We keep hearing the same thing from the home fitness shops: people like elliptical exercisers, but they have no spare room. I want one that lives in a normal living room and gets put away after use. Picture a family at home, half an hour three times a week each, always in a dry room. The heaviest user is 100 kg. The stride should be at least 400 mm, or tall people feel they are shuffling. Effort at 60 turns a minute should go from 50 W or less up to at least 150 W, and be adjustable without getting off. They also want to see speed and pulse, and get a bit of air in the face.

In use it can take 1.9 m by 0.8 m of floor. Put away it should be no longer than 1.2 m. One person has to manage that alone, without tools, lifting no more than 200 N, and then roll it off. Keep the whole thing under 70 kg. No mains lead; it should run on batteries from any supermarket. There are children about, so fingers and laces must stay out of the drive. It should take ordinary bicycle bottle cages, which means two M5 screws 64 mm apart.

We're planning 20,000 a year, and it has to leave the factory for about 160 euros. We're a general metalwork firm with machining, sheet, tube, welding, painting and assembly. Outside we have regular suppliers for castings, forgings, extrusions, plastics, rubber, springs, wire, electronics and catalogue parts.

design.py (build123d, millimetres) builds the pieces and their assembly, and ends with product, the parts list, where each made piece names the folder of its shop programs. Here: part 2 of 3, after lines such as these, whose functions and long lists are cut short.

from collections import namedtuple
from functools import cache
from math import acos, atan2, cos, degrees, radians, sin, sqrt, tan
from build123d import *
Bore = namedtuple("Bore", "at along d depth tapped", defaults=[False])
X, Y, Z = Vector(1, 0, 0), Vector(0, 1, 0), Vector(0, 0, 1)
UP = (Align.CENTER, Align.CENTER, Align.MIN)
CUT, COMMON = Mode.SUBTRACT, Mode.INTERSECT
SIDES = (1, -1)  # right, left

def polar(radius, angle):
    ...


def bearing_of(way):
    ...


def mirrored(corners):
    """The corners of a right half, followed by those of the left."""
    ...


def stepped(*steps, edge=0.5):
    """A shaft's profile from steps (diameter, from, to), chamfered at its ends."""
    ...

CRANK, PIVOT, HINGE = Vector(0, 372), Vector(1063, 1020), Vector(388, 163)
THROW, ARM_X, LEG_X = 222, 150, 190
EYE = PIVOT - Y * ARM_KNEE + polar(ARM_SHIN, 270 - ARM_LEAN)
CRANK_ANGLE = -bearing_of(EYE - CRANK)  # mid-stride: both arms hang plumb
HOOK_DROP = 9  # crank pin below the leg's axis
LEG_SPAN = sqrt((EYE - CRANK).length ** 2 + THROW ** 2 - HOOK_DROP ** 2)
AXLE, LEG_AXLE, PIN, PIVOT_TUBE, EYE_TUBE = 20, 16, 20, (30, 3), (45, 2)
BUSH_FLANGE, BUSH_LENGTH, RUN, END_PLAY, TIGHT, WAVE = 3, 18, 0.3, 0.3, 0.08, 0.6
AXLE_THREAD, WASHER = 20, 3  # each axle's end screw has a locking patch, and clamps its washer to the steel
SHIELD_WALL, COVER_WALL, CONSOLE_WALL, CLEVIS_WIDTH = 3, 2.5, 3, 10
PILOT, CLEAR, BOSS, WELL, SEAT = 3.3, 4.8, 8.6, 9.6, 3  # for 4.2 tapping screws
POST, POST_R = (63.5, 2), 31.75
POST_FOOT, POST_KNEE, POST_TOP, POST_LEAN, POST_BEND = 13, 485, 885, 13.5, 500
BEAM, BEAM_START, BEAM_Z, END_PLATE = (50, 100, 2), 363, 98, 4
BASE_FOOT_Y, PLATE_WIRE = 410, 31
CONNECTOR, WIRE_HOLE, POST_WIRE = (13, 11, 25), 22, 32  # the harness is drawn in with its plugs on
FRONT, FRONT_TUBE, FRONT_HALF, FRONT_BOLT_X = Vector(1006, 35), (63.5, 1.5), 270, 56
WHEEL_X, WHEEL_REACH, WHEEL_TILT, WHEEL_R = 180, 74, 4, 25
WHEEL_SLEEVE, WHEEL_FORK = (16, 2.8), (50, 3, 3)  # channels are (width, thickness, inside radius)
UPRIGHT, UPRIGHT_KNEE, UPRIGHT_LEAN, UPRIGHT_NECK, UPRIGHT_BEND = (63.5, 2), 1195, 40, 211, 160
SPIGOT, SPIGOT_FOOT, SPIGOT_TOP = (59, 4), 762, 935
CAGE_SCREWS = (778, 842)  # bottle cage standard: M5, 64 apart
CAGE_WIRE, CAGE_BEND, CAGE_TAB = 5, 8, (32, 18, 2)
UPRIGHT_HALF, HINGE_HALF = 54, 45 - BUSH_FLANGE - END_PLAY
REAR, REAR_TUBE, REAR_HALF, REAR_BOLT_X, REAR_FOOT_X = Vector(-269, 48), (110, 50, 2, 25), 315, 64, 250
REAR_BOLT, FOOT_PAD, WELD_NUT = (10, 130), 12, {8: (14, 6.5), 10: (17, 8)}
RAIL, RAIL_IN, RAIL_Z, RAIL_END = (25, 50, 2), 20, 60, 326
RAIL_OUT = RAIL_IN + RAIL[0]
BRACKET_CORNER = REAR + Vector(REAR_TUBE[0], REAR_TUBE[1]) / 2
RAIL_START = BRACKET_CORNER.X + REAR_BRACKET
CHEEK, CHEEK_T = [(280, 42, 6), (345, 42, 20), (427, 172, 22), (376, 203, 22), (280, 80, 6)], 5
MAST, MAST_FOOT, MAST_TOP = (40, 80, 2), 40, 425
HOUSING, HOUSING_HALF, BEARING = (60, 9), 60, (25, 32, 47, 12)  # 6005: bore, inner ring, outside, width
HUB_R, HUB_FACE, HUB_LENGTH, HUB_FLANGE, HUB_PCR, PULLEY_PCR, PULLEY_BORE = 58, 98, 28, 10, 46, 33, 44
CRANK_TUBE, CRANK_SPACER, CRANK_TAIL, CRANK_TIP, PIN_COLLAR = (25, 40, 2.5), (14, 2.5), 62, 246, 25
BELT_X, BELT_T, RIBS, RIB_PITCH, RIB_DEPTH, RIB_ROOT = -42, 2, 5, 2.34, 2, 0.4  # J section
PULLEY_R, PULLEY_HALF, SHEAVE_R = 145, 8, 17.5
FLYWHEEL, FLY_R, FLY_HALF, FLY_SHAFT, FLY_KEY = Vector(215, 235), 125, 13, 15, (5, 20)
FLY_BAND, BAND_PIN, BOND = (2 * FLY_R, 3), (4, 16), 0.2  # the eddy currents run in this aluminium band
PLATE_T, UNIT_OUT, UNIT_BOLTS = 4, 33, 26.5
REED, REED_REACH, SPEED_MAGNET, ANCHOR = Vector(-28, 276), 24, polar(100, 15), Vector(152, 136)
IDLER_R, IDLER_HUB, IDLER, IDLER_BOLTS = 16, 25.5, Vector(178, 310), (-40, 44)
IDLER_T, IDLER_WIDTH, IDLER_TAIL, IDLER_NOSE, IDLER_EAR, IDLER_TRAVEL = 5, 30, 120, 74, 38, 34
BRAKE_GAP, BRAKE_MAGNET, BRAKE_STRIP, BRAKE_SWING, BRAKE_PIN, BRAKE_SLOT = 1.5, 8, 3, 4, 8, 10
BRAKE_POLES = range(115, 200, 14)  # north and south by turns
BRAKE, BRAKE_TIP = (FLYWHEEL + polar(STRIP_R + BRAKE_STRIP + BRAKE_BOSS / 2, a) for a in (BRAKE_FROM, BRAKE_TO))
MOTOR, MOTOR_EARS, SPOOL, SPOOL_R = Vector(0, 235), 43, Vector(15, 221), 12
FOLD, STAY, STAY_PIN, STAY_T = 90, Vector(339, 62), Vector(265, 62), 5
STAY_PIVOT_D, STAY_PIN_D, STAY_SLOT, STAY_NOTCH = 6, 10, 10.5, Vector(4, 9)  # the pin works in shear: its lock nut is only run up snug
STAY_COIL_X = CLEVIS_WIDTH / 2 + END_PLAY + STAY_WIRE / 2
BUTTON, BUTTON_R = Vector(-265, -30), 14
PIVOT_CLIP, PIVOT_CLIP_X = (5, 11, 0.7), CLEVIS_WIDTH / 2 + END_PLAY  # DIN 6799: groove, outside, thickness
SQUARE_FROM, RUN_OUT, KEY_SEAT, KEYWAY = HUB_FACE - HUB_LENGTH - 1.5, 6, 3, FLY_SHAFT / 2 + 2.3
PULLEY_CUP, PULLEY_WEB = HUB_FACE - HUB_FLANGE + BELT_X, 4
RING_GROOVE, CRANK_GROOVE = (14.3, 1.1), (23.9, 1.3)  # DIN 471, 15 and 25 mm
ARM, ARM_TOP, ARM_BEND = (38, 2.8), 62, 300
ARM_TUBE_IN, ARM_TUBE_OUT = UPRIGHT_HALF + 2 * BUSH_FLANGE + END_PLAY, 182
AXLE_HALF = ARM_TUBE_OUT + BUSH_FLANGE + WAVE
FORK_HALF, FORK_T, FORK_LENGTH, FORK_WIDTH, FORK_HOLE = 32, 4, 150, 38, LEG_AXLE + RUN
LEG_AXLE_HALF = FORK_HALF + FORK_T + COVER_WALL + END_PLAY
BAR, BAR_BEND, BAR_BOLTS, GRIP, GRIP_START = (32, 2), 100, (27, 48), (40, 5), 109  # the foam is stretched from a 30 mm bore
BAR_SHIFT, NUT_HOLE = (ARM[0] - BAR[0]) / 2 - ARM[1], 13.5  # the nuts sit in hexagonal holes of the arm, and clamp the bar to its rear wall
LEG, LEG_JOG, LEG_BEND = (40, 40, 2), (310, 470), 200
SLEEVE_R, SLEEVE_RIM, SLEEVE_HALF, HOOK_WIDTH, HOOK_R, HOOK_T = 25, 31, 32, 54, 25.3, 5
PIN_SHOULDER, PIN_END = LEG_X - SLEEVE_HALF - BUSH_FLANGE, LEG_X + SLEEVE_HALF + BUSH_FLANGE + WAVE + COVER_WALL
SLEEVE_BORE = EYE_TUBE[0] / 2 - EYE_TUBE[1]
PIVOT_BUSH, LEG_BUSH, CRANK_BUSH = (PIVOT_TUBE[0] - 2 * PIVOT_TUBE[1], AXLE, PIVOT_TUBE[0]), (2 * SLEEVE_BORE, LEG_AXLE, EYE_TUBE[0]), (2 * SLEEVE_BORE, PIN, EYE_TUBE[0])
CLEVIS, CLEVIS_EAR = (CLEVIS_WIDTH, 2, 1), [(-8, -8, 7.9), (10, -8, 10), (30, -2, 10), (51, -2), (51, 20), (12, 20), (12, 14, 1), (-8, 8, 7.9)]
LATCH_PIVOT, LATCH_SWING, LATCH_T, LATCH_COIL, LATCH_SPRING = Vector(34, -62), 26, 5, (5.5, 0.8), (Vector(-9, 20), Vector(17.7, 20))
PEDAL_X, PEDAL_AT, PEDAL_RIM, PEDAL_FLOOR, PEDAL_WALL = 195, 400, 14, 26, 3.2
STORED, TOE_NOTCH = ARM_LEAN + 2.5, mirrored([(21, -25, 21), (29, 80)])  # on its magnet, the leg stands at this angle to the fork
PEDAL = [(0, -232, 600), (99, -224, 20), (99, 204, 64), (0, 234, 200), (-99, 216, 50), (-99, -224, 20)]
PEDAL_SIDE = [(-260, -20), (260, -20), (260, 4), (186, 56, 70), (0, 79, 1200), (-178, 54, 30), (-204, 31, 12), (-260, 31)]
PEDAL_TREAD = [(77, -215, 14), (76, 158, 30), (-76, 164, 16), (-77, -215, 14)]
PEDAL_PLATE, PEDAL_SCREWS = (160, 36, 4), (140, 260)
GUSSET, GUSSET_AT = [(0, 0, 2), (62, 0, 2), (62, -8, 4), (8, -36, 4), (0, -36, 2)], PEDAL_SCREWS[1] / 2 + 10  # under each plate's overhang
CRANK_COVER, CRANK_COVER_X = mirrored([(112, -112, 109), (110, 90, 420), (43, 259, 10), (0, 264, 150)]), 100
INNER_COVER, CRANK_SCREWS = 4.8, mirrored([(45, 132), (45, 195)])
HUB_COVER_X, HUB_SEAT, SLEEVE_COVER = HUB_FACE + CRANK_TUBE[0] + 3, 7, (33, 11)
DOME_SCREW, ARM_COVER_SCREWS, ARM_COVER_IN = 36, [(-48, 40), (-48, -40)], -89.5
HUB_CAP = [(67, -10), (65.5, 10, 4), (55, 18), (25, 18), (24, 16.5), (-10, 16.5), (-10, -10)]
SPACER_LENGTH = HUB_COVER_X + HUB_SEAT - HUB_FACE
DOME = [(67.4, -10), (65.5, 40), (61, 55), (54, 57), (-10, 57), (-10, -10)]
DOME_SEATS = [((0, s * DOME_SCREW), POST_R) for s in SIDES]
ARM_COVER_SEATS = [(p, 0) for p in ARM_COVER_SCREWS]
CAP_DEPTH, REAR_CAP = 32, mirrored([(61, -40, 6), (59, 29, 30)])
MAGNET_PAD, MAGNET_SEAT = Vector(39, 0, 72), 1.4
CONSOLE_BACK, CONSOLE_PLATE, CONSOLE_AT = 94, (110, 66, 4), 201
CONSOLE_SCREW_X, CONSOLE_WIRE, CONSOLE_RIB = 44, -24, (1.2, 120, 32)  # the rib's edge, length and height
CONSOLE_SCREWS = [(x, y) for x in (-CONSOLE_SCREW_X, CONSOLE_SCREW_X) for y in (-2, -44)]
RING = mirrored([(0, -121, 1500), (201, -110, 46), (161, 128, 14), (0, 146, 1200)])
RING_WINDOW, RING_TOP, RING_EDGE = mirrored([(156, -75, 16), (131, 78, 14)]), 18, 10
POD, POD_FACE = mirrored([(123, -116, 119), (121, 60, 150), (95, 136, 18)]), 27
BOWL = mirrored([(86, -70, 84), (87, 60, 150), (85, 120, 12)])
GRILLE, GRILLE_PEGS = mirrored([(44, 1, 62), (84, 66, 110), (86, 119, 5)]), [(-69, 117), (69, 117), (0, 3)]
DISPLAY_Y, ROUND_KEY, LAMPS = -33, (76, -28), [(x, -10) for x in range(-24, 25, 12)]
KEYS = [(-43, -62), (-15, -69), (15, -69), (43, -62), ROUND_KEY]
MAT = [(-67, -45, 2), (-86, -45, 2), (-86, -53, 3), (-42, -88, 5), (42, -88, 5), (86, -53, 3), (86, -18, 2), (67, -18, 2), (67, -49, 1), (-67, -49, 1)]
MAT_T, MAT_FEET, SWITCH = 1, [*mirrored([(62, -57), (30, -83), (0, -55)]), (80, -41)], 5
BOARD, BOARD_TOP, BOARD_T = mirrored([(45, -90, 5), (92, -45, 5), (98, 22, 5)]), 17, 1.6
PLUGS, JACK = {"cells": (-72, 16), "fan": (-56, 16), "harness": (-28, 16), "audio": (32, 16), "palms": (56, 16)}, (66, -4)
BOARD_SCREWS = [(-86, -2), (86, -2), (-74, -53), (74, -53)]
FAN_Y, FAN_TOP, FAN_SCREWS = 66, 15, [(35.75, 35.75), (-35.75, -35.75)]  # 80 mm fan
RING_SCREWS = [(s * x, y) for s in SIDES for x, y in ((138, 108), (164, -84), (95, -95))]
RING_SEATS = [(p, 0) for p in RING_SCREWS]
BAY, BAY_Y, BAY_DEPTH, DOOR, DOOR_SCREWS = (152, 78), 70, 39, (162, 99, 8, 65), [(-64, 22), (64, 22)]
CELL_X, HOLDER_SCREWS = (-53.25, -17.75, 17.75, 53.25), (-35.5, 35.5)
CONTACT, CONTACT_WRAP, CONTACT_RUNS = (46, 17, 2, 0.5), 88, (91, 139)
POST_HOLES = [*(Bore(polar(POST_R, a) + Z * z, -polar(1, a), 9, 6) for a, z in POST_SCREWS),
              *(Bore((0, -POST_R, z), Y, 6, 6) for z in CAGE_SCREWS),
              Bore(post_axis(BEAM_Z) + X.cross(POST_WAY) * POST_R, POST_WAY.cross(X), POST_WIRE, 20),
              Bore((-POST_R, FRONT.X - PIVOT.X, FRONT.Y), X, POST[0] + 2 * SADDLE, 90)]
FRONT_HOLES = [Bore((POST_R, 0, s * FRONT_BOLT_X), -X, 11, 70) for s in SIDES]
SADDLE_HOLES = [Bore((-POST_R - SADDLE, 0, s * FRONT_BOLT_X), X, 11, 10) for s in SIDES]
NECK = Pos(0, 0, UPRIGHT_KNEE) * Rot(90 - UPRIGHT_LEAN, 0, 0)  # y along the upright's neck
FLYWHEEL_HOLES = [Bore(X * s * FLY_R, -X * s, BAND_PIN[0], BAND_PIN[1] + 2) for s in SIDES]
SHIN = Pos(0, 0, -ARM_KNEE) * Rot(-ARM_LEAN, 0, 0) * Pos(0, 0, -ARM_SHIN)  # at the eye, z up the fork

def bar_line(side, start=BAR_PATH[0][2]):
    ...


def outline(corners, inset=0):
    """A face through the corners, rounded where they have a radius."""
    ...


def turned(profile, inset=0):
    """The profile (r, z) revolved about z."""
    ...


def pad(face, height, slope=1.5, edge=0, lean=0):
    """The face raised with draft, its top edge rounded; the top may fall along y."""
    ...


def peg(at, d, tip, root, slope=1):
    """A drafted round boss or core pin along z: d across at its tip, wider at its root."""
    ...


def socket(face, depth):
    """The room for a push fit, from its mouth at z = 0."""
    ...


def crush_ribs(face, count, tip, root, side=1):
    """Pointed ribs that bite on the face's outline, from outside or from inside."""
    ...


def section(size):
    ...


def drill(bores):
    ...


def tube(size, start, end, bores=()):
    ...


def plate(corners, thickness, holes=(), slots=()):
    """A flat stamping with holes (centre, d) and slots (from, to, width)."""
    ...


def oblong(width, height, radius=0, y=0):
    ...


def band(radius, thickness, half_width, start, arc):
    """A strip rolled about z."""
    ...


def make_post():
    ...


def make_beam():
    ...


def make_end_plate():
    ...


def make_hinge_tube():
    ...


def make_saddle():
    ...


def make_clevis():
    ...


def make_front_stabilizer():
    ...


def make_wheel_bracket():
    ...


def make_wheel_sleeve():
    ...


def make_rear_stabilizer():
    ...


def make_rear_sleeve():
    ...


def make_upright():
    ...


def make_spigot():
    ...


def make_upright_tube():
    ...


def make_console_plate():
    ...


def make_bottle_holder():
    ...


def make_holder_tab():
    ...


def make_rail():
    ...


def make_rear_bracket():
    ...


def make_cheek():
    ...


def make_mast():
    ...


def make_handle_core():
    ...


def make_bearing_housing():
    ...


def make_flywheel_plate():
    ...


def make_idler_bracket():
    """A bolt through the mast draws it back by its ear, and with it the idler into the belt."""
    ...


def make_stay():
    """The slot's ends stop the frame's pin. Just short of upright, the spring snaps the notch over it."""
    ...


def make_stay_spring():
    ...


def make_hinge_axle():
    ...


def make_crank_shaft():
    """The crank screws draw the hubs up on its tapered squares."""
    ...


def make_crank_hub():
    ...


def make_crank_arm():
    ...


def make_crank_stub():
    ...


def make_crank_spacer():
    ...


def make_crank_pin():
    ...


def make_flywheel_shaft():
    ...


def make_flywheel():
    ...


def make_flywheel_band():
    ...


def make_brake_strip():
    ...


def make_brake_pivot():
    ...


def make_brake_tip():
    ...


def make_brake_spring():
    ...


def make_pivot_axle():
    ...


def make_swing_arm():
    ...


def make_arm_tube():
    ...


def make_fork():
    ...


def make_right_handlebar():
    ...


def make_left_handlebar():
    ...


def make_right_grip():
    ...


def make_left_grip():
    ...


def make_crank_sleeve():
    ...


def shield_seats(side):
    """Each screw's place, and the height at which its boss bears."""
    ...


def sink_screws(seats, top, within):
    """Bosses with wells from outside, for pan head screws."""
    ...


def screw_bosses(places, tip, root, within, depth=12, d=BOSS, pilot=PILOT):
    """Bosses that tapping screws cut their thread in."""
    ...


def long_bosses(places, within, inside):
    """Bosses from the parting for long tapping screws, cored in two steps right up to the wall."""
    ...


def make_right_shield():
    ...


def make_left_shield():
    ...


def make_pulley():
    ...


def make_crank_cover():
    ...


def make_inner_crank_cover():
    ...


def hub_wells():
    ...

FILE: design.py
def make_hub_cover():
    with BuildPart() as part:
        add(turned(HUB_CAP))
        add(turned(HUB_CAP, COVER_WALL), mode=CUT)
        split(bisect_by=Plane.XY)
        add([peg(polar(HUB_PCR, 90 * k), d, z, 16.5) for k in range(4) for d, z in ((19, 0), (21, HUB_SEAT - 2.5))])
        add([*hub_wells(), *(peg(polar(HUB_PCR, 90 * k), CRANK_SPACER[0] + 0.6, 0, HUB_SEAT, 0.6) for k in range(4))], mode=CUT)
    return part.part


def make_sleeve_cover():
    """A dished cap on the end of the crank pin, with a well for the washer and screw."""
    (radius, height), bore = SLEEVE_COVER, (PIN + RUN) / 2
    return turned([(bore, 0), (16.5, 0), (17, height - 2.5), (radius - 4, height - 3.5), (radius - 2.5, 0), (radius, 0), (radius - 0.5, height - 2, 3),
                   (radius - 6.5, height - 1.4), (radius - 7, height - 0.6), (15, height, 1), (14.5, COVER_WALL), (bore, COVER_WALL)])


def make_fork_cover():
    bore = FORK_HOLE / 2
    return turned([(bore, 0), (19, 0), (18.8, 3.5, 1), (15, 4.5, 1), (14.5, COVER_WALL), (bore, COVER_WALL)])


def bushing(seat, axle, flange, stock=0):
    """Its profile; as moulded it has drafted stock on both fits."""
    bore, fit = (axle + RUN) / 2 - stock, (seat + TIGHT) / 2 + stock
    return [(bore, -BUSH_FLANGE), (flange / 2, -BUSH_FLANGE), (flange / 2, 0), (fit + stock, 0), (fit, BUSH_LENGTH - 1.5), (fit - 0.6, BUSH_LENGTH), (bore - stock, BUSH_LENGTH)]


def bushing_pockets(axle):
    with BuildSketch() as sketch:
        Circle(SLEEVE_BORE - 2.8)
        Circle(axle / 2 + 3, mode=CUT)
        with PolarLocations(0, 3):
            Rectangle(EYE_TUBE[0], 2, mode=CUT)
    return [Pos(0, 0, -BUSH_FLANGE) * pad(face, BUSH_LENGTH, 1) for face in sketch.faces()]


def ribbed_bushing(size, stock=0):
    with BuildPart() as part:
        add(turned(bushing(*size, stock)))
        add(bushing_pockets(size[1]), mode=CUT)
    return part.part


def make_pivot_bushing():
    return turned(bushing(*PIVOT_BUSH))


def make_leg_bushing():
    return ribbed_bushing(LEG_BUSH)

def make_crank_bushing():
    return ribbed_bushing(CRANK_BUSH)

def make_wheel():
    bore = WHEEL_SLEEVE[0] / 2 + 0.2
    half = [(WHEEL_R - 0.4, 19, 1), (WHEEL_R - 3, 19), (WHEEL_R - 3.4, 1.5, 1), (bore + 3.2, 1.5, 1), (bore + 2.8, 21.5), (bore + 0.25, 21.5)]
    return turned([(bore, 0), *((r, -z, *f) for r, z, *f in reversed(half)), (WHEEL_R, 0), *half])


def make_front_cap():
    mouth = section((FRONT_TUBE[0], 0)).face()
    with BuildPart() as part:
        add(turned([(POST_R - 2, 0), (FRONT.Y, 0), (FRONT.Y - 0.4, CAP_DEPTH + 3, 4), (0, CAP_DEPTH + 6), (0, CAP_DEPTH + 3), (POST_R - 2, CAP_DEPTH)]))
        add(socket(mouth, CAP_DEPTH), mode=CUT)
        add(crush_ribs(mouth, 8, 2, CAP_DEPTH))
    return part.part


def rear_cap_body(inset=0):
    """Its end slopes out toward the floor and bulges in plan."""
    with BuildPart() as part:
        add(pad(outline(REAR_CAP, inset), 70, 1))
        add(rear_cap_end(inset), mode=COMMON)
    return part.part


def rear_cap_end(inset):
    return Pos(0, 29, 36) * Rot(-21, 0, 0) * Pos(0, 0, -260) * Rot(90, 0, 0) * tube((2 * (260 - inset), 0), -200, 200)


@cache
def make_rear_cap():
    oval = Face(section(REAR_TUBE).face().outer_wire())
    pocket = mirrored([(57.5, -36.5, 3), (57, -13, 2), (52, -13, 2), (42, -27.8, 22)])
    with BuildPart() as part:
        add(rear_cap_body())
        fillet(part.faces().sort_by(Axis.Z)[-1].edges(), 3)
        add(socket(oval, CAP_DEPTH), mode=CUT)
        add([pad(face, 70, 1) & rear_cap_end(3.2) for face in (Face(oval.outer_wire().offset_2d(-0.8)), outline(pocket))], mode=CUT)
        add(crush_ribs(oval, 10, 2, CAP_DEPTH))
    return part.part


def make_bar_cap():
    stem = BAR[0] / 2 - BAR[1]
    with BuildPart() as part:
        add(turned([(stem - 2.2, -14), (stem - 0.6, -14), (stem - 0.12, -12), (stem, 0), (GRIP[0] / 2, 0), (GRIP[0] / 2 - 0.1, 3, 2),
                    (9, 6.5, 20), (0, 6.5), (0, 4), (8, 4, 12), (stem - 2.5, 3, 1)]))
        add(crush_ribs(section((2 * stem, 0)).face(), 6, -13, 0, -1))
    return part.part


def make_latch_button():
    tail = outline(oblong(14, STAY_T)).face()
    with BuildPart() as part:
        add(turned([(0, 0), (BUTTON_R, 0), (BUTTON_R, 3, 1.5), (0, 3)]))
        add(FLIP * pad(outline(oblong(20, STAY_T + 6, 2)), 14, 1))
        with Locations(up(-14)):
            add(socket(tail, 14), mode=CUT)
            add(crush_ribs(tail, 4, 1, 14))
    return part.part


def pedal_body(inset=0):
    """The right pedal: x outward, y forward, z up from its rim."""
    with BuildPart() as part:
        add(pad(outline(PEDAL, inset), 100, 6))
        extrude(Plane.YZ * outline(PEDAL_SIDE, inset), 120, both=True, mode=COMMON)
        add(Pos(0, 0, PEDAL_FLOOR - inset) * pad(outline(PEDAL_TREAD, 6 - inset), 50, -8), mode=CUT)
        if not inset:
            fillet([e for e in part.edges() if e.bounding_box().min.Z > 1 and e.is_interior is False and sharp(part.part, e)], 4)
        shin = Pos(ARM_X - PEDAL_X, PEDAL_AT, -PEDAL_RIM) * Rot(90 - STORED, 0, 0)
        extrude(shin * outline(TOE_NOTCH, -inset), 270, dir=Plane(shin).z_dir, mode=CUT)  # clears the arm when stored
    return part.part


def sharp(part, edge):
    a, b = (f.normal_at(edge @ 0.5) for f in part.faces() if edge in f.edges())
    return a.dot(b) < 0.9


def pedal_gaps():
    """Where the leg passes through the skirt, and where its plates lie."""
    top = LEG[1] / 2 - PEDAL_RIM
    return [Pos(x - PEDAL_X, y) * pad(outline(oblong(LEG[0] + 6, 50)), top, 3) for x, y in ((ARM_X, 215), (LEG_X, -215))]


@cache
def make_right_pedal():
    top, within = LEG[1] / 2 - PEDAL_RIM + PEDAL_PLATE[2], pedal_body(1)
    with BuildPart() as part:
        add(pedal_body())
        add([pedal_body(PEDAL_WALL), *pedal_gaps()], mode=CUT)
        ribs = [*(Pos(x, 0, top) * pad(outline(oblong(1.8, 460)), 75, -0.6) for x in (-44, -15, 15, 44)),
                *(Pos(0, y, top - PEDAL_PLATE[2]) * pad(outline(oblong(200, 1.8)), 75, -0.6) for y in range(-100, 101, 50))]
        add([rib & within for rib in ribs])
        screw_bosses([p.position for p in GridLocations(*PEDAL_SCREWS, 2, 2)], top, PEDAL_FLOOR - 1.5, within, 13)
        with Locations(*((x, 50 * (k - (n - 1) / 2) - 22, PEDAL_FLOOR) for x, n in ((-43, 6), (0, 7), (43, 6)) for k in range(n))):
            add(turned([(5, 0), (22, 0), (20.5, 1.2), (7, 1.2)]))  # tread rings
    return part.part


def make_left_pedal():
    return mirror(make_right_pedal(), Plane.YZ)


def dome_body(inset=0):
    with BuildPart() as part:
        add(turned(DOME, inset))
        add(Rot(-90, 0, 0) * turned([(-10, 20), (40, 20), (38, 68), (30, 73), (-10, 73)], inset))  # collar
        split(bisect_by=Plane.XY)
    return part.part


def bar_gap(d):
    return Rot(90, 0, 0) * tube((d, 0), -120, 120)


def make_upright_cover():
    with BuildPart() as part:
        add(dome_body())
        add([dome_body(COVER_WALL), bar_gap(POST[0] + 0.8)], mode=CUT)
        sink_screws(DOME_SEATS, 60, dome_body(1))
        drill([Bore(Z * 50, Z, 34, 10)])
    return part.part


def arm_cover_body(rear, inset=0):
    """x runs outward along the pivot from the arm, y along the arm."""
    with BuildPart() as part:
        add(Rot(0, 90, 0) * turned([(-10, -100), (56.5, -100), (52, 10), (46, 34, 12), (20, 49, 10), (-10, 51)], inset))
        split(bisect_by=Plane(X * (ARM_COVER_IN + inset), z_dir=(1, 0, -0.02)))
        fillet(part.faces().sort_by(Axis.X)[0].edges(), 4 - inset)
        add(Rot(90, 0, 0) * turned([(-10, -62), (19, -62), (30, -57, 4), (30, 57, 4), (19, 62), (-10, 62)], inset))  # collars
        top, height = ((MAGNET_PAD.X, 32, 50), MAGNET_PAD.Z) if rear else ((14, 42, 70), 34)
        loft([Pos(x, 0, z) * outline(oblong(w, h, 5), inset) for (x, w, h), z in (((16, 82, 98), 0), (top, height - inset))])
        split(bisect_by=Plane.XY)
    return part.part


def arm_cover_gaps():
    return [bar_gap(ARM[0] + 0.4), Rot(0, 90, 0) * tube((PIVOT_TUBE[0] + 0.4, 0), -130, -70)]


def make_front_arm_cover():
    with BuildPart() as part:
        add(arm_cover_body(False))
        add([arm_cover_body(False, COVER_WALL), *arm_cover_gaps()], mode=CUT)
        sink_screws(ARM_COVER_SEATS, 60, arm_cover_body(False, 1))
    return part.part


def magnet_pilot():
    return peg(MAGNET_PAD, 2.2, MAGNET_PAD.Z - 8, MAGNET_PAD.Z, 0.5)


def make_rear_arm_cover():
    inside = arm_cover_body(True, COVER_WALL)
    with BuildPart() as part:
        add(arm_cover_body(True))
        add([inside, *arm_cover_gaps()], mode=CUT)
        long_bosses(ARM_COVER_SCREWS, arm_cover_body(True, 1), inside)
        add(peg(MAGNET_PAD, 6, MAGNET_PAD.Z - 10, MAGNET_PAD.Z - 1, 0.5))
        add(magnet_pilot(), mode=CUT)
    return part.part


def grip_ring(height, edge, inset):
    """The console's outer frame, whose sides are the pulse grips."""
    with BuildPart() as part:
        add(pad(outline(RING, inset), height - inset, 2, edge - inset))
        add(pad(outline(RING_WINDOW, -inset), height, -2), mode=CUT)
        fillet(part.faces().sort_by(Axis.Z)[-1].inner_wires()[0].edges(), 6 - inset)
    return part.part


def console_front_body(inset=0):
    with BuildPart() as part:
        add(grip_ring(RING_TOP, RING_EDGE, inset))
        add(pad(outline(POD, inset), 13 - inset, 3, 4 - inset))
        add(pad(outline(POD, 9 + inset), POD_FACE - inset, 6, 4 - inset))
    return part.part


def key_faces(play=0):
    """Four keys in a fan below the display, and a round one beside it."""
    with BuildSketch() as keys:
        with Locations((0, 5)):
            Circle(89 + play)
        split(bisect_by=Plane.XZ.offset(54 - play))
        fillet(keys.vertices().group_by(Axis.Y)[-1], 2)
        with Locations(ROUND_KEY):
            Circle(6.5 + play)
        if not play:
            with Locations(*(Rot(0, 0, a) for a in (-26, 0, 26))):
                Rectangle(1.6, 200, mode=CUT)
    return keys.sketch


def on_grip(side, run):
    """On the axis of the grip's rounded edge."""
    low, high = (Vector(side * x, y) for x, y, _ in RING[1:3])
    along = (high - low).normalized()
    out = along.cross(Z) * side
    return Plane(low + along * run - out * (RING_EDGE + 0.28) + Z * (RING_TOP - RING_EDGE), x_dir=out, z_dir=out.cross(Z)).location


CONTACTS = [on_grip(s, run) for s in SIDES for run in CONTACT_RUNS]
CONTACT_LEADS = [(place * Pos(-8, RING_EDGE)).position for place in CONTACTS]


def fan_opening():
    return peg((0, FAN_Y), 76, POD_FACE, FAN_TOP)


def make_console_front():
    within, ceiling = console_front_body(1), POD_FACE - CONSOLE_WALL
    with BuildPart() as part:
        add(console_front_body())
        add(console_front_body(CONSOLE_WALL), mode=CUT)
        with BuildSketch(Plane.XY.offset(POD_FACE)) as panel:
            with Locations((0, 6)):
                Circle(93)
            split(bisect_by=Plane.XZ.offset(-50))
            add(outline(GRILLE, -1), mode=CUT)
        extrude(amount=-0.5, mode=CUT)
        with BuildSketch(Plane.XY.offset(POD_FACE)):  # the display's band
            add(panel.sketch_local)
            add(outline(oblong(200, 34, y=DISPLAY_Y), 0), mode=COMMON)
        extrude(amount=-0.9, mode=CUT)
        screw_bosses(RING_SCREWS, 0, RING_TOP, within, 14)
        screw_bosses([(x, FAN_Y + y) for x, y in FAN_SCREWS], FAN_TOP, POD_FACE, within, 9.5)
        screw_bosses(BOARD_SCREWS, BOARD_TOP, POD_FACE, within, 7.5, 6, 2.3)
        add(peg((0, FAN_Y), 81, FAN_TOP, ceiling + 1))
        add(fan_opening(), mode=CUT)
        with BuildSketch(Plane.XY.offset(ceiling)):
            add([key_faces(0.4), outline(oblong(128, 26, 1, DISPLAY_Y))])
            with Locations(*LAMPS, *GRILLE_PEGS):
                Circle(2)
        extrude(amount=CONSOLE_WALL, mode=CUT)
        drill(Bore(p, -Z, 5, CONSOLE_WALL) for p in CONTACT_LEADS)
    return part.part


def battery_bay(grow=0):
    return Pos(0, BAY_Y, CONSOLE_BACK - BAY_DEPTH - grow) * pad(outline(oblong(*BAY, 3), -grow), BAY_DEPTH + 10, -1)


def console_back_body(inset=0):
    with BuildPart() as part:
        add(grip_ring(14, 9, inset))
        loft([outline(POD, inset), Pos(0, 0, CONSOLE_BACK - inset) * outline(BOWL, inset)])
    return part.part


def vents():
    """Air inlets in the top of the back shell."""
    return [Plane.XZ.offset(-150) * Pos(x, 36) * pad(outline(oblong(7, 32, 2)), 32, 1) for x in range(-60, 61, 12)]


def console_ribs():
    """They tie the mounting bosses to the shell's wall and to the battery bay."""
    edge, length, height = CONSOLE_RIB
    rib = pad(outline(oblong(edge, length, y=CONSOLE_WIRE)), height, -0.6)
    return [Pos(s * CONSOLE_SCREW_X, 0, CONSOLE_BACK - height) * rib for s in SIDES]


def make_console_back():
    within, floor = console_back_body(1), CONSOLE_BACK - BAY_DEPTH
    with BuildPart() as part:
        add(console_back_body())
        add(console_back_body(CONSOLE_WALL), mode=CUT)
        add([solid & within for solid in (battery_bay(2.5), *console_ribs())])
        add([battery_bay(), *vents()], mode=CUT)
        sink_screws(RING_SEATS, 20, within)
        add([peg(p, BOSS, z - 14, z - 1, 0.5) for p, z in back_screws()])
        add(back_pilots(), mode=CUT)
        drill([Bore((0, CONSOLE_WIRE, CONSOLE_BACK), -Z, WIRE_HOLE, 4), Bore((0, BAY_Y - 33, floor), -Z, 8, 4), Bore((*JACK, CONSOLE_BACK), -Z, 6.4, 4)])
    return part.part


def back_screws():
    return [*((p, CONSOLE_BACK) for p in CONSOLE_SCREWS + DOOR_SCREWS), *(((x, BAY_Y), CONSOLE_BACK - BAY_DEPTH) for x in HOLDER_SCREWS)]


def back_pilots():
    return [peg(p, PILOT - 0.1, z - 12, z, 0.5) for p, z in back_screws()]


def make_battery_door():
    with BuildPart() as part:
        add(pad(outline(oblong(*DOOR)), COVER_WALL, edge=1))
        with BuildSketch():
            add(outline(oblong(*BAY, 3, BAY_Y)))
            offset(amount=-1.5, mode=CUT)
            with Locations((0, BAY_Y)), GridLocations(0, 30, 1, 2):  # ribs over the cells
                Rectangle(BAY[0], 1.5)
        extrude(amount=-2.5)
        drill(Bore(p, Z, CLEAR, COVER_WALL) for p in DOOR_SCREWS)
    return part.part


def grille_body(inset=0):
    with BuildPart() as part:
        add(pad(outline(GRILLE, 2 * inset), 12))
        with Locations((0, 72, 8 - 900)):
            Sphere(900 - inset, rotation=(0, 90, 0), mode=COMMON)
    return part.part


def make_fan_grille():
    field = outline(GRILLE, 7.5).face()
    lattice = (Vector(5.5 * i, 5.5 * k) for i in range(-15, 16) for k in range(i % 2, 22, 2))
    with BuildPart() as part:
        add(grille_body())
        add(grille_body(2), mode=CUT)
        with Locations(*filter(field.is_inside, lattice)):
            Hole(2.9)
        add([peg(p, 3, -CONSOLE_WALL, 0) for p in GRILLE_PEGS])
    return part.part


def make_keypad():
    """A silicone mat on two bosses under the console's face: keys above, a plunger over each switch and feet on the board below."""
    gap = POD_FACE - CONSOLE_WALL - BOARD_TOP
    with BuildPart() as part:
        add(up(-MAT_T) * plate(MAT, MAT_T, [(p, 6.4) for p in BOARD_SCREWS[2:]]))
        add([pad(face, 4, 2) for face in key_faces().faces()])
        add([peg(p, 4, SWITCH + 0.5 - gap, -MAT_T) for p in KEYS] + [peg(p, 4, -gap, -MAT_T) for p in MAT_FEET])
    return part.part


def make_pulse_contact():
    length, flat, lip, t = CONTACT
    with BuildPart() as part:
        add(band(RING_EDGE, t, length / 2, 90 - CONTACT_WRAP, CONTACT_WRAP))
        for angle, leg in ((0, -flat), (-CONTACT_WRAP, lip)):
            with Locations(Rot(0, 0, angle) * Pos(leg / 2, RING_EDGE + t / 2)):
                Box(abs(leg), t, length)
    return part.part


# ---------------------------------------------------------------- screws and bought parts
def screw(d, length, head, key):
    with BuildPart() as part:
        add(turned([(0, -length), (d / 2 - 0.6, -length), (d / 2, 0.6 - length), (d / 2, 0), *head, (0, head[-1][1])]))
        with BuildSketch(Plane.XY.offset(head[-1][1])):
            RegularPolygon(key / 2, 6, major_radius=False)
        extrude(amount=-0.55 * head[-1][1], mode=CUT)
    return part.part


def button_head(d):
    r, key = {4: (3.8, 2.5), 5: (4.75, 3), 6: (5.25, 4), 8: (7, 5), 10: (8.75, 6)}[d]  # ISO 7380
    return [(r, 0), (r, 0.08 * d), (0.9 * r, 0.22 * d), (0.48 * r, 0.55 * d)], key


@cache
def button_screw(d, length):
    return screw(d, length, *button_head(d))


@cache
def cap_screw(d, length):
    r = {8: 6.5, 10: 8}[d]  # ISO 4762
    return screw(d, length, [(r, 0), (r, 0.9 * d), (r - 0.09 * d, d)], d - 2)


def make_rear_bolt():
    """Longer than the catalogue's button screws, so it is headed for this product."""
    return button_screw(*REAR_BOLT)


@cache
def tapping_screw(d, length):
    r, h = 0.95 * d, 0.83 * d
    with BuildPart() as part:
        add(turned([(0, -length), (0.1 * d, -length), (d / 2, 0.8 * d - length), (d / 2, 0), (r, 0), (r, 0.58 * h), (0.65 * r, h), (0, h)]))
        with Locations(Pos(0, 0, h), Pos(0, 0, h) * Rot(0, 0, 90)):
            Box(d, 0.2 * d, h, mode=CUT)
    return part.part


def nut(d, flats, height, collar=0):
    with BuildPart() as part:
        with BuildSketch():
            RegularPolygon(flats / 2, 6, major_radius=False)
        extrude(amount=height)
        Cylinder(0.44 * flats, height + collar, align=UP)
        Hole(d / 2)
    return part.part


def ring(bore, outside, height):
    return tube((outside, (outside - bore) / 2), 0, height)


def make_tension_bolt():
    with BuildPart() as part:
        add(nut(8, 13, 5.3))
        add(tube((8, 0), -120, 5.3))
    return part.part


def make_stay_pivot():
    d, head, beyond = STAY_PIVOT_D, -23.5, PIVOT_CLIP_X + PIVOT_CLIP[2] + 0.05
    return turned(stepped((d + 5, head - 2.5, head), (d, head, PIVOT_CLIP_X), (PIVOT_CLIP[0], PIVOT_CLIP_X, beyond), (d, beyond, head + 32)))


def e_clip(groove, outside, thickness):
    with BuildPart() as part:
        add(ring(groove, outside, thickness))
        Box(outside, 0.85 * groove, thickness, align=(Align.MIN, Align.CENTER, Align.MIN), mode=CUT)
    return part.part


def circlip(groove, depth):
    half = (groove[1] - 0.1) / 2
    return band(groove[0] / 2, depth, half, 15, 330).translate(Z * half)


def make_reed_switch():
    """Its holder carries it behind the mast, clear of the steel."""
    with BuildPart() as part:
        add(plate([(-7, -7, 3), (REED_REACH, -7), (REED_REACH, 7), (-7, 7, 3)], SEAT, [((0, 0), CLEAR)]))
        add(Pos(REED_REACH, 0) * plate(oblong(8, 30, 2), 9))
    return part.part


def make_foot():
    return turned([(0, 0), (26, 0, 2), (26, FOOT_PAD - 3, 2), (4, FOOT_PAD), (4, 58), (0, 58)])


def make_key():
    with BuildPart() as part:
        with BuildSketch(Plane.YZ.offset(FLY_SHAFT / 2 - KEY_SEAT)):
            SlotOverall(FLY_KEY[1], FLY_KEY[0], rotation=90)
        extrude(amount=FLY_KEY[0])
    return part.part


def make_bearing_flange():
    with BuildPart() as part:
        add(plate(mirrored([(7, -34, 6), (23, 0, 20), (7, 34, 6)]), 5, [((0, s * UNIT_BOLTS), 7) for s in SIDES]))
        Cylinder(19, UNIT_OUT - RAIL_IN - 1, align=UP)
        Hole(11.05)
    return part.part


def make_belt():
    """Round the pulley and the flywheel's sheave, with the idler on its back."""
    def loop(lift):
        wheels = [(CRANK, PULLEY_R + lift), (FLYWHEEL, SHEAVE_R + lift), (IDLER, lift - BELT_T - IDLER_R)]
        spans = [(a + polar(r, t), b + polar(q, t)) for (a, r), (b, q) in zip(wheels, wheels[1:] + wheels[:1])
                 for t in [bearing_of(b - a) - degrees(acos((r - q) / (b - a).length))]]
        with BuildSketch() as sketch:
            with BuildLine():
                for (start, end), (after, _) in zip(spans, spans[1:] + spans[:1]):
                    Line(start, end)
                    TangentArc(end, after, tangent=end - start)
            make_face()
        return sketch.sketch

    with BuildPart() as part:
        extrude(loop(BELT_T) - loop(0), RIBS * RIB_PITCH / 2, both=True)
    return part.part

def make_storage_magnet():
    with BuildPart() as part:
        Box(24, 40, 4, align=UP)
        with Locations((-8, 0, 4), (8, 0, 4)):
            Box(2, 40, 3, mode=CUT)
        with Locations((0, 0, 4)):
            CounterBoreHole(1.6, 3.2, 4 - MAGNET_SEAT)
    return part.part

def make_motor():
    with BuildPart() as part:
        add(plate(oblong(20, 2 * MOTOR_EARS + 14, 6), SEAT, [((0, s * MOTOR_EARS), CLEAR) for s in SIDES]))
        extrude(outline(oblong(60, 70, 6)), 22)
        drill([Bore(SPOOL - MOTOR + Z * 22, -Z, 6.1, 12)])
    return part.part


def make_fan_frame():
    with BuildPart() as part:
        add(plate(oblong(80, 80, 4), 25, [((0, 0), 77), *((p.position, 4.5) for p in GridLocations(71.5, 71.5, 2, 2))]))
        add(turned([(0, 0), (16, 0), (16, 3), (4, 3), (4, 18), (0, 18)]))
        with PolarLocations(0, 2, 45, 180):
            Box(79, 4, 3, align=UP)
    return part.part


def make_fan_rotor():
    with BuildPart() as part:
        add(turned([(4.05, 3.2), (16, 3.2), (16, 23), (0, 23), (0, 18.2), (4.05, 18.2)]))
        with Locations((0, 0, 13)), PolarLocations(25, 7):
            Box(23, 18, 1.2, rotation=(45, 0, 0))
    return part.part


def make_cell_holder():
    with BuildPart() as part:
        Box(147, 73, 24, align=UP)
        with Locations(*((x, 0, 19.1) for x in CELL_X)):
            Cylinder(17.1, 61.5, rotation=(90, 0, 0), mode=CUT)
        with Locations((0, 0, 12)):
            Box(141, 61.5, 20, align=UP, mode=CUT)
        with Locations(*((x, 0, 24) for x in HOLDER_SCREWS)):
            CounterBoreHole(CLEAR / 2, 4.5, 22)
    return part.part


def make_board():
    return plate(BOARD, BOARD_T, [(p, 3.2) for p in BOARD_SCREWS])


# ---------------------------------------------------------------- places
def facing(at, way, x_dir=None):
    return Plane(at, x_dir=x_dir, z_dir=way).location


def across(x, at=(0, 0), side=1):
    """At a side-view place, x from the middle on that side, with z pointing outward."""
    return facing((side * x, *tuple(at)[:2]), X * side, Y * side)


def up(z):
    return Pos(0, 0, z)


FLIP, SWAP = Rot(180, 0, 0), Plane.YX.location
ON_POST = Pos(0, PIVOT.X)
ON_PLATE = NECK * Pos(0, CONSOLE_AT, POST_R)
CONSOLE = ON_POST * ON_PLATE * up(CONSOLE_PLATE[2] + CONSOLE_BACK)
BACK = CONSOLE * Rot(0, 180, 0)
ON_FRONT = across(0, FRONT) * Rot(0, 0, -POST_LEAN)


def on_crank(side, x=0):
    return across(0, CRANK) * Rot(0, 0, -CRANK_ANGLE) * Rot(90 - 90 * side, 0, 0) * up(x)


def on_arm(side):
    return Pos(side * ARM_X, PIVOT.X, PIVOT.Y)


def crank_pin(side):
    return CRANK + polar(side * THROW, 90 - CRANK_ANGLE)


def on_leg(side):
    return Pos(side * ARM_X, EYE.X, EYE.Y) * Rot(bearing_of(EYE - crank_pin(side)) - degrees(atan2(HOOK_DROP, LEG_SPAN)), 0, 0)


def on_hook(side):
    return on_leg(side) * across(side * (LEG_X - ARM_X), (-LEG_SPAN, -HOOK_DROP))


def on_latch(side):
    return on_hook(side) * Pos(LATCH_PIVOT)


def on_pedal(side, z):
    return on_leg(side) * Pos(side * (PEDAL_X - ARM_X), -PEDAL_AT, z)


def on_gusset(side, end):
    wall = (ARM_X if end > 0 else LEG_X) + LEG[0] / 2
    return on_pedal(side, LEG[1] / 2) * facing((side * (wall - PEDAL_X), end * GUSSET_AT), -Y * side, X * side)


def on_wheel(side, reach=WHEEL_REACH):
    return across(side * WHEEL_X, FRONT) * Rot(0, 0, WHEEL_TILT) * Pos(reach, 0)


def on_cover(side, way):
    return on_arm(side) * facing((0, 0, 0), Y * way, X * side)


def on_bar(side):
    return on_arm(side) * Pos(0, -BAR_SHIFT)


def on_bar_end(side):
    *_, elbow, end = map(Vector, bar_line(side)[0])
    return on_bar(side) * facing(end, end - elbow)


if __name__ == "__main__":
    washer, end_screw, short_screw, tapper = ring(9, 28, WASHER), button_screw(8, 20), button_screw(6, 10), tapping_screw(4.2, 13)
    rivet = turned([(0, -13.6), (3, -13), (5.25, -10), (3, -10), (3, 0), (5.25, 0), (3, 3), (0, 3.6)])
    bush, leg_bush, crank_bush, clevis, stub = make_pivot_bushing(), make_leg_bushing(), make_crank_bushing(), make_clevis(), make_crank_stub()
    crank_cover, dome, front_cover, rear_cover = make_crank_cover(), make_upright_cover(), make_front_arm_cover(), make_rear_arm_cover()
    cable_bush = turned([(9.5, -12), (10.5, -12), (WIRE_HOLE / 2, -4), (WIRE_HOLE / 2, 0), (12.5, 0), (12.5, 1.5), (9.5, 1.5)])
    stud, lock_nut, large_nut = turned([(0, -12), (1, -12), (1.5, -11), (1.5, 0), (2.6, 0), (1.8, 1.4), (0, 2)]), nut(8, 13, 6.8, 2.4), nut(10, 16, 8.4, 3)
    pairs = [(s, k) for s in SIDES for k in SIDES]
    fork_faces = [across(FORK_HALF + FORK_T + k * ARM_X, EYE, s * k) for s, k in pairs]
    axle_ends = [*(across(AXLE_HALF, PIVOT, s) for s in SIDES), *(across(RAIL_OUT + CHEEK_T, HINGE, s) for s in SIDES),
                 *(across(PIN_END, crank_pin(s), s) for s in SIDES), *(across(LEG_AXLE_HALF + k * ARM_X, EYE, s * k) for s, k in pairs)]
    hub_bolts = [on_crank(s, HUB_FACE) * Pos(polar(HUB_PCR, 90 * k)) for s in SIDES for k in range(4)]
    pulley_bolts = [on_crank(-1, HUB_FACE - HUB_FLANGE - PULLEY_WEB) * Pos(polar(PULLEY_PCR, 45 + 90 * k)) * FLIP for k in range(4)]
    idler_bolts = [across(RAIL_IN + IDLER_T, IDLER + X * x, -1) for x in IDLER_BOLTS]
    connectors = [ON_POST * up(SPIGOT_FOOT + 100), ON_POST * NECK * facing(Y * (CONSOLE_AT - 70), Y, X)]
    harness_clips = [Vector(RAIL_IN + RAIL[0] / 2, y, RAIL_Z + RAIL[1] / 2 + 8) for y in (70, RAIL_END - 20)]
    clevises = [on_latch(1), on_latch(-1), across(0, STAY)]
    feet = [(REAR_FOOT_X, REAR.X, REAR.Y - REAR_TUBE[1] / 2), (-REAR_FOOT_X, REAR.X, REAR.Y - REAR_TUBE[1] / 2), (0, BASE_FOOT_Y, BEAM_Z - BEAM[1] / 2)]
    spring_ends = [across(RAIL_IN + 8, a + (b - a).normalized() * 4).position for a, b in ((ANCHOR, BRAKE_TIP), (BRAKE_TIP, ANCHOR))]
    on_fan, on_holder = CONSOLE * Pos(0, FAN_Y, FAN_TOP - 25), BACK * Pos(0, BAY_Y, CONSOLE_BACK - BAY_DEPTH)
    on_jack = BACK * Pos(*JACK, CONSOLE_BACK - CONSOLE_WALL)

    assembly = Compound(children=[
        ON_POST * make_post(),  # Post-1
        facing((0, BEAM_START, BEAM_Z), Y, -X) * make_beam(),  # Beam-1
        facing((0, BEAM_START - END_PLATE, BEAM_Z), Y, -X) * make_end_plate(),  # End plate-1
        across(0, HINGE) * make_hinge_tube(),  # Hinge tube-1
        ON_FRONT * make_saddle(),  # Saddle-1
        *[place * SWAP * clevis for place in clevises],  # Clevis
        *[place * up(CLEVIS[0] / 2) * rivet for place in clevises[:2]],  # Rivet
        *[Pos(at) * FLIP * nut(8, *WELD_NUT[8]) for at in feet],  # Foot nut
        *[Pos(at[:2]) * make_foot() for at in feet],  # Levelling foot
        ON_FRONT * make_front_stabilizer(),  # Front stabilizer-1
        *[on_wheel(s, 0) * make_wheel_bracket() for s in SIDES],  # Wheel bracket
        *[on_wheel(s) * make_wheel() for s in SIDES],  # Wheel
        *[on_wheel(s) * make_wheel_sleeve() for s in SIDES],  # Wheel sleeve
        *[on_wheel(s) * facing(Z * s * WHEEL_FORK[0] / 2, Z * s) * button_screw(10, 65) for s in SIDES],  # Wheel screw
        *[on_wheel(s) * facing(-Z * s * WHEEL_FORK[0] / 2, -Z * s) * large_nut for s in SIDES],  # Wheel nut
        *[across(FRONT_HALF - CAP_DEPTH, FRONT, s) * make_front_cap() for s in SIDES],  # Front cap
        *[ON_FRONT * facing(b.at, X) * button_screw(10, 80) for b in FRONT_HOLES],  # Front bolt
        *[ON_FRONT * facing(b.at, -X) * large_nut for b in SADDLE_HOLES],  # Front nut
        across(0, REAR) * make_rear_stabilizer(),  # Rear stabilizer-1
        *[facing((s * REAR_BOLT_X, REAR.X - REAR_TUBE[0] / 2, REAR.Y), Y) * make_rear_sleeve() for s in SIDES],  # Rear sleeve
        *[across(REAR_HALF - CAP_DEPTH, REAR, s) * make_rear_cap() for s in SIDES],  # Rear cap
        *[facing((s * REAR_BOLT_X, REAR.X - REAR_TUBE[0] / 2, REAR.Y), -Y) * make_rear_bolt() for s in SIDES],  # Rear bolt
        *[facing((s * REAR_BOLT_X, RAIL_START, REAR.Y), Y) * nut(10, *WELD_NUT[10]) for s in SIDES],  # Rear nut
        *[facing((s * (RAIL_IN + RAIL[0] / 2), 0, RAIL_Z), Y, -X) * make_rail() for s in SIDES],  # Rail
        across(0, BRACKET_CORNER) * make_rear_bracket(),  # Rear bracket-1
        *[across(x) * make_cheek() for x in (RAIL_OUT, -RAIL_OUT - CHEEK_T)],  # Cheek
        Pos(0, CRANK.X) * make_mast(),  # Mast-1
        across(0) * make_handle_core(),  # Handle core-1
        across(0, CRANK) * make_bearing_housing(),  # Bearing housing-1
        *[across(x) * make_flywheel_plate() for x in (RAIL_IN - PLATE_T, -RAIL_IN)],  # Flywheel plate
        across(0, HINGE) * make_hinge_axle(),  # Hinge axle-1
        across(-STAY_T / 2, STAY) * make_stay(),  # Stay-1
        across(0, STAY + BUTTON) * Rot(90, 0, 0) * make_latch_button(),  # Latch button-1
        across(STAY_COIL_X, STAY) * make_stay_spring(),  # Stay spring-1
        across(0, STAY, -1) * make_stay_pivot(),  # Stay pivot-1
        across(PIVOT_CLIP_X, STAY, -1) * Rot(0, 0, 180) * e_clip(*PIVOT_CLIP),  # Pivot clip-1
        across(RAIL_OUT, STAY_PIN, -1) * cap_screw(STAY_PIN_D, 110),  # Stay pin-1
        across(RAIL_OUT, STAY_PIN) * large_nut,  # Stay nut-1
        *[across(RAIL_IN - 17, STAY_PIN, s) * ring(STAY_SLOT, 18, 17) for s in SIDES],  # Stay spacer
        *[on_crank(s, HOUSING_HALF - BEARING[3]) * ring(BEARING[1] + 0.1, *BEARING[2:]) for s in SIDES],  # Crank bearing outer
        *[on_crank(s, HOUSING_HALF - BEARING[3]) * ring(*BEARING[:2], BEARING[3]) for s in SIDES],  # Crank bearing inner
        on_crank(1) * make_crank_shaft(),  # Crank shaft-1
        *[on_crank(s, HOUSING_HALF) * circlip(CRANK_GROOVE, 3) for s in SIDES],  # Crank ring
        *[on_crank(s, HUB_FACE - HUB_LENGTH) * make_crank_hub() for s in SIDES],  # Crank hub
        *[on_crank(s, HUB_FACE) * ring(8.4, 23, 4) for s in SIDES],  # Crank washer
        *[on_crank(s, HUB_FACE + 4) * end_screw for s in SIDES],  # Crank screw
        on_crank(-1, -BELT_X) * make_pulley(),  # Pulley-1
        *[place * ring(6.4, 18, 1.6) for place in pulley_bolts],  # Pulley washer
        *[place * up(1.6) * button_screw(6, 16) for place in pulley_bolts],  # Pulley screw
        on_crank(-1, -BELT_X - PULLEY_WEB / 2) * Pos(SPEED_MAGNET) * FLIP * tube((10, 0), 0, 4),  # Speed magnet-1
        *[on_crank(s, HUB_FACE + CRANK_TUBE[0] / 2) * facing((0, 0), Y, Z) * make_crank_arm() for s in SIDES],  # Crank arm
        *[on_crank(s, HUB_FACE + CRANK_TUBE[0] / 2) * facing((0, 0), X * k, Z) * stub for s, k in pairs],  # Crank stub
        *[place * make_crank_spacer() for place in hub_bolts],  # Crank spacer
        *[across(HUB_FACE, crank_pin(s), s) * make_crank_pin() for s in SIDES],  # Crank pin
        *[on_crank(s, CRANK_COVER_X) * crank_cover for s in SIDES],  # Crank cover
        *[on_crank(s, CRANK_COVER_X) * Rot(0, 180, 0) * make_inner_crank_cover() for s in SIDES],  # Inner crank cover
        *[on_crank(s, CRANK_COVER_X - INNER_COVER) * Pos(p) * FLIP * tapping_screw(4.2, 32) for s in SIDES for p in CRANK_SCREWS],  # Crank cover screw
        *[on_crank(s, HUB_COVER_X) * make_hub_cover() for s in SIDES],  # Hub cover
        *[place * up(SPACER_LENGTH) * ring(8.4, 16, 1.6) for place in hub_bolts],  # Hub screw washer
        *[place * up(SPACER_LENGTH + 1.6) * cap_screw(8, 45) for place in hub_bolts],  # Hub screw
        *[across(LEG_X, crank_pin(s), s) * make_crank_sleeve() for s in SIDES],  # Crank sleeve
        *[across(SLEEVE_HALF + k * LEG_X, crank_pin(s), s * k) * FLIP * crank_bush for s, k in pairs],  # Crank bushing
        *[across(PIN_END - COVER_WALL - WAVE, crank_pin(s), s) * ring(21, 30, WAVE) for s in SIDES],  # Crank wave washer
        *[across(PIN_END - COVER_WALL, crank_pin(s), s) * make_sleeve_cover() for s in SIDES],  # Sleeve cover
        across(0, FLYWHEEL) * make_flywheel(),  # Flywheel-1
        across(0, FLYWHEEL) * make_flywheel_band(),  # Flywheel band-1
        *[across(0, FLYWHEEL) * facing(b.at, b.along) * up(0.3) * ring(2.4, *BAND_PIN) for b in FLYWHEEL_HOLES],  # Band pin
        across(0, FLYWHEEL) * make_flywheel_shaft(),  # Flywheel shaft-1
        across(0, FLYWHEEL) * make_key(),  # Key-1
        across(UNIT_OUT, FLYWHEEL) * circlip(RING_GROOVE, 2.2),  # Snap ring-1
        *[across(RAIL_IN, FLYWHEEL, s) * make_bearing_flange() for s in SIDES],  # Flywheel bearing flange
        *[across(FLY_HALF, FLYWHEEL, s) * ring(FLY_SHAFT, 22, UNIT_OUT - FLY_HALF) for s in SIDES],  # Flywheel bearing inner
        *[across(RAIL_IN + 5, FLYWHEEL + Y * k * UNIT_BOLTS, s) * short_screw for s, k in pairs],  # Flange screw
        across(BELT_X) * make_belt(),  # Belt-1
        across(-RAIL_IN - IDLER_T, IDLER) * make_idler_bracket(),  # Idler bracket-1
        *[place * ring(6.4, 12, 1.6) for place in idler_bolts],  # Tension washer
        *[place * up(1.6) * button_screw(6, 12) for place in idler_bolts],  # Tension screw
        facing((0, -MAST[1] / 2, IDLER.Y), -Y) * make_tension_bolt(),  # Tension bolt-1
        across(RAIL_IN + IDLER_T, IDLER, -1) * turned([(4.1, 0), (10, 0), (10, 9), (8.5, 9), (8.5, 24), (10, 24), (10, IDLER_HUB), (4.1, IDLER_HUB)]),  # Idler hub-1
        across(RAIL_IN + IDLER_T + 9.1, IDLER, -1) * ring(17.1, 2 * IDLER_R, 14.8),  # Idler-1
        across(RAIL_IN + IDLER_T + IDLER_HUB, IDLER, -1) * button_screw(8, 30),  # Idler screw-1
        across(0, FLYWHEEL) * make_brake_strip(),  # Brake strip-1
        across(0, BRAKE) * make_brake_pivot(),  # Brake pivot-1
        across(0, BRAKE_TIP) * make_brake_tip(),  # Brake tip-1

        *[across(0, FLYWHEEL) * Rot(0, 0, a) * band(FLY_R + BRAKE_GAP, BRAKE_MAGNET, 12, -6.5, 13) for a in BRAKE_POLES],  # Brake magnet
        across(-RAIL_IN, BRAKE_TIP) * turned(stepped((BRAKE_PIN, 0, 70), edge=0.8)),  # Brake pin-1
        across(RAIL_IN - PLATE_T, ANCHOR) * ring(5, 8, 20),  # Anchor pin-1

        *[across(x, at) * ring(BRAKE_PIN, 15, 1.3) for x, at in ((RAIL_IN + 14, ANCHOR), (RAIL_IN + 27.5, BRAKE_TIP))],  # Pin retainer
        facing(spring_ends[0], spring_ends[1] - spring_ends[0]) * make_brake_spring(),  # Brake spring-1
        across(RAIL_IN, BRAKE, -1) * button_screw(8, 50),  # Brake bolt-1
        across(RAIL_IN, BRAKE) * lock_nut,  # Brake nut-1
        across(RAIL_IN, MOTOR) * make_motor(),  # Resistance motor-1
        across(RAIL_IN + 22, SPOOL) * turned(stepped((6, -11.8, 0.2), (2 * SPOOL_R + 4, 0.2, 2), (2 * SPOOL_R, 2, 6), (2 * SPOOL_R + 4, 6, 8))),  # Motor spool-1
        *[across(RAIL_IN + SEAT, MOTOR + Y * k * MOTOR_EARS) * tapper for k in SIDES],  # Motor screw
        across(RAIL_IN, REED, -1) * make_reed_switch(),  # Reed switch-1
        across(RAIL_IN + SEAT, REED, -1) * tapper,  # Reed screw-1
        across(0) * make_right_shield(),  # Right shield-1
        across(0, side=-1) * make_left_shield(),  # Left shield-1
        *[across(x + SEAT, p, s) * tapper for s in SIDES for p, x in shield_seats(s)],  # Shield screw
        ON_POST * make_upright(),  # Upright-1
        ON_POST * make_spigot(),  # Spigot-1
        across(0, PIVOT) * make_upright_tube(),  # Upright tube-1
        ON_POST * ON_PLATE * make_console_plate(),  # Console plate-1
        ON_POST * NECK * facing(Y * UPRIGHT_NECK, Y) * turned([(0, 0), (28, 0), (28, -12), (POST_R - UPRIGHT[1], -12), (POST_R - UPRIGHT[1], 0), (POST_R, 0), (POST_R - 1, 3), (0, 3)]),  # Tube plug-1
        *[ON_POST * facing(b.at, -b.along) * button_screw(8, 12) for b in POST_HOLES[:3]],  # Post screw
        ON_POST * make_bottle_holder(),  # Bottle holder-1
        *[ON_POST * facing((0, -POST_R, z), -Y, X) * make_holder_tab() for z in CAGE_SCREWS],  # Holder tab
        *[ON_POST * facing((0, -POST_R - CAGE_TAB[2], z), -Y) * button_screw(5, 12) for z in CAGE_SCREWS],  # Holder screw
        across(0, PIVOT) * make_pivot_axle(),  # Pivot axle-1
        *[across(x, at, s) * FLIP * bush for x, at in ((HINGE_HALF, HINGE), (UPRIGHT_HALF, PIVOT), (ARM_TUBE_OUT, PIVOT)) for s in SIDES],  # Pivot bushing
        *[across(ARM_TUBE_IN, PIVOT, s) * bush for s in SIDES],  # Pivot bushing
        *[across(AXLE_HALF - WAVE, PIVOT, s) * ring(21, 28, WAVE) for s in SIDES],  # Pivot wave washer
        *[place * washer for place in axle_ends],  # End washer
        *[place * up(WASHER) * end_screw for place in axle_ends],  # End screw
        *[across(0, PIVOT, s) * dome for s in SIDES],  # Upright cover
        *[across(POST_R + SEAT, PIVOT + Y * k * DOME_SCREW, s) * button_screw(4, 8) for s, k in pairs],  # Upright cover screw
        *[on_arm(s) * make_swing_arm() for s in SIDES],  # Swing arm
        *[across(ARM_TUBE_IN, PIVOT, s) * make_arm_tube() for s in SIDES],  # Arm tube
        *[on_arm(s) * SHIN * across(0) * make_fork() for s in SIDES],  # Fork
        on_bar(1) * make_right_handlebar(),  # Right handlebar-1
        on_bar(-1) * make_left_handlebar(),  # Left handlebar-1
        on_bar(1) * make_right_grip(),  # Right grip-1
        on_bar(-1) * make_left_grip(),  # Left grip-1
        *[on_bar_end(s) * make_bar_cap() for s in SIDES],  # Bar cap
        *[on_arm(s) * facing((0, -ARM[0] / 2, z), -Y) * button_screw(8, 45) for s in SIDES for z in BAR_BOLTS],  # Bar bolt

        *[on_bar(s) * facing((0, BAR[0] / 2, z), Y, Z) * lock_nut for s in SIDES for z in BAR_BOLTS],  # Bar nut
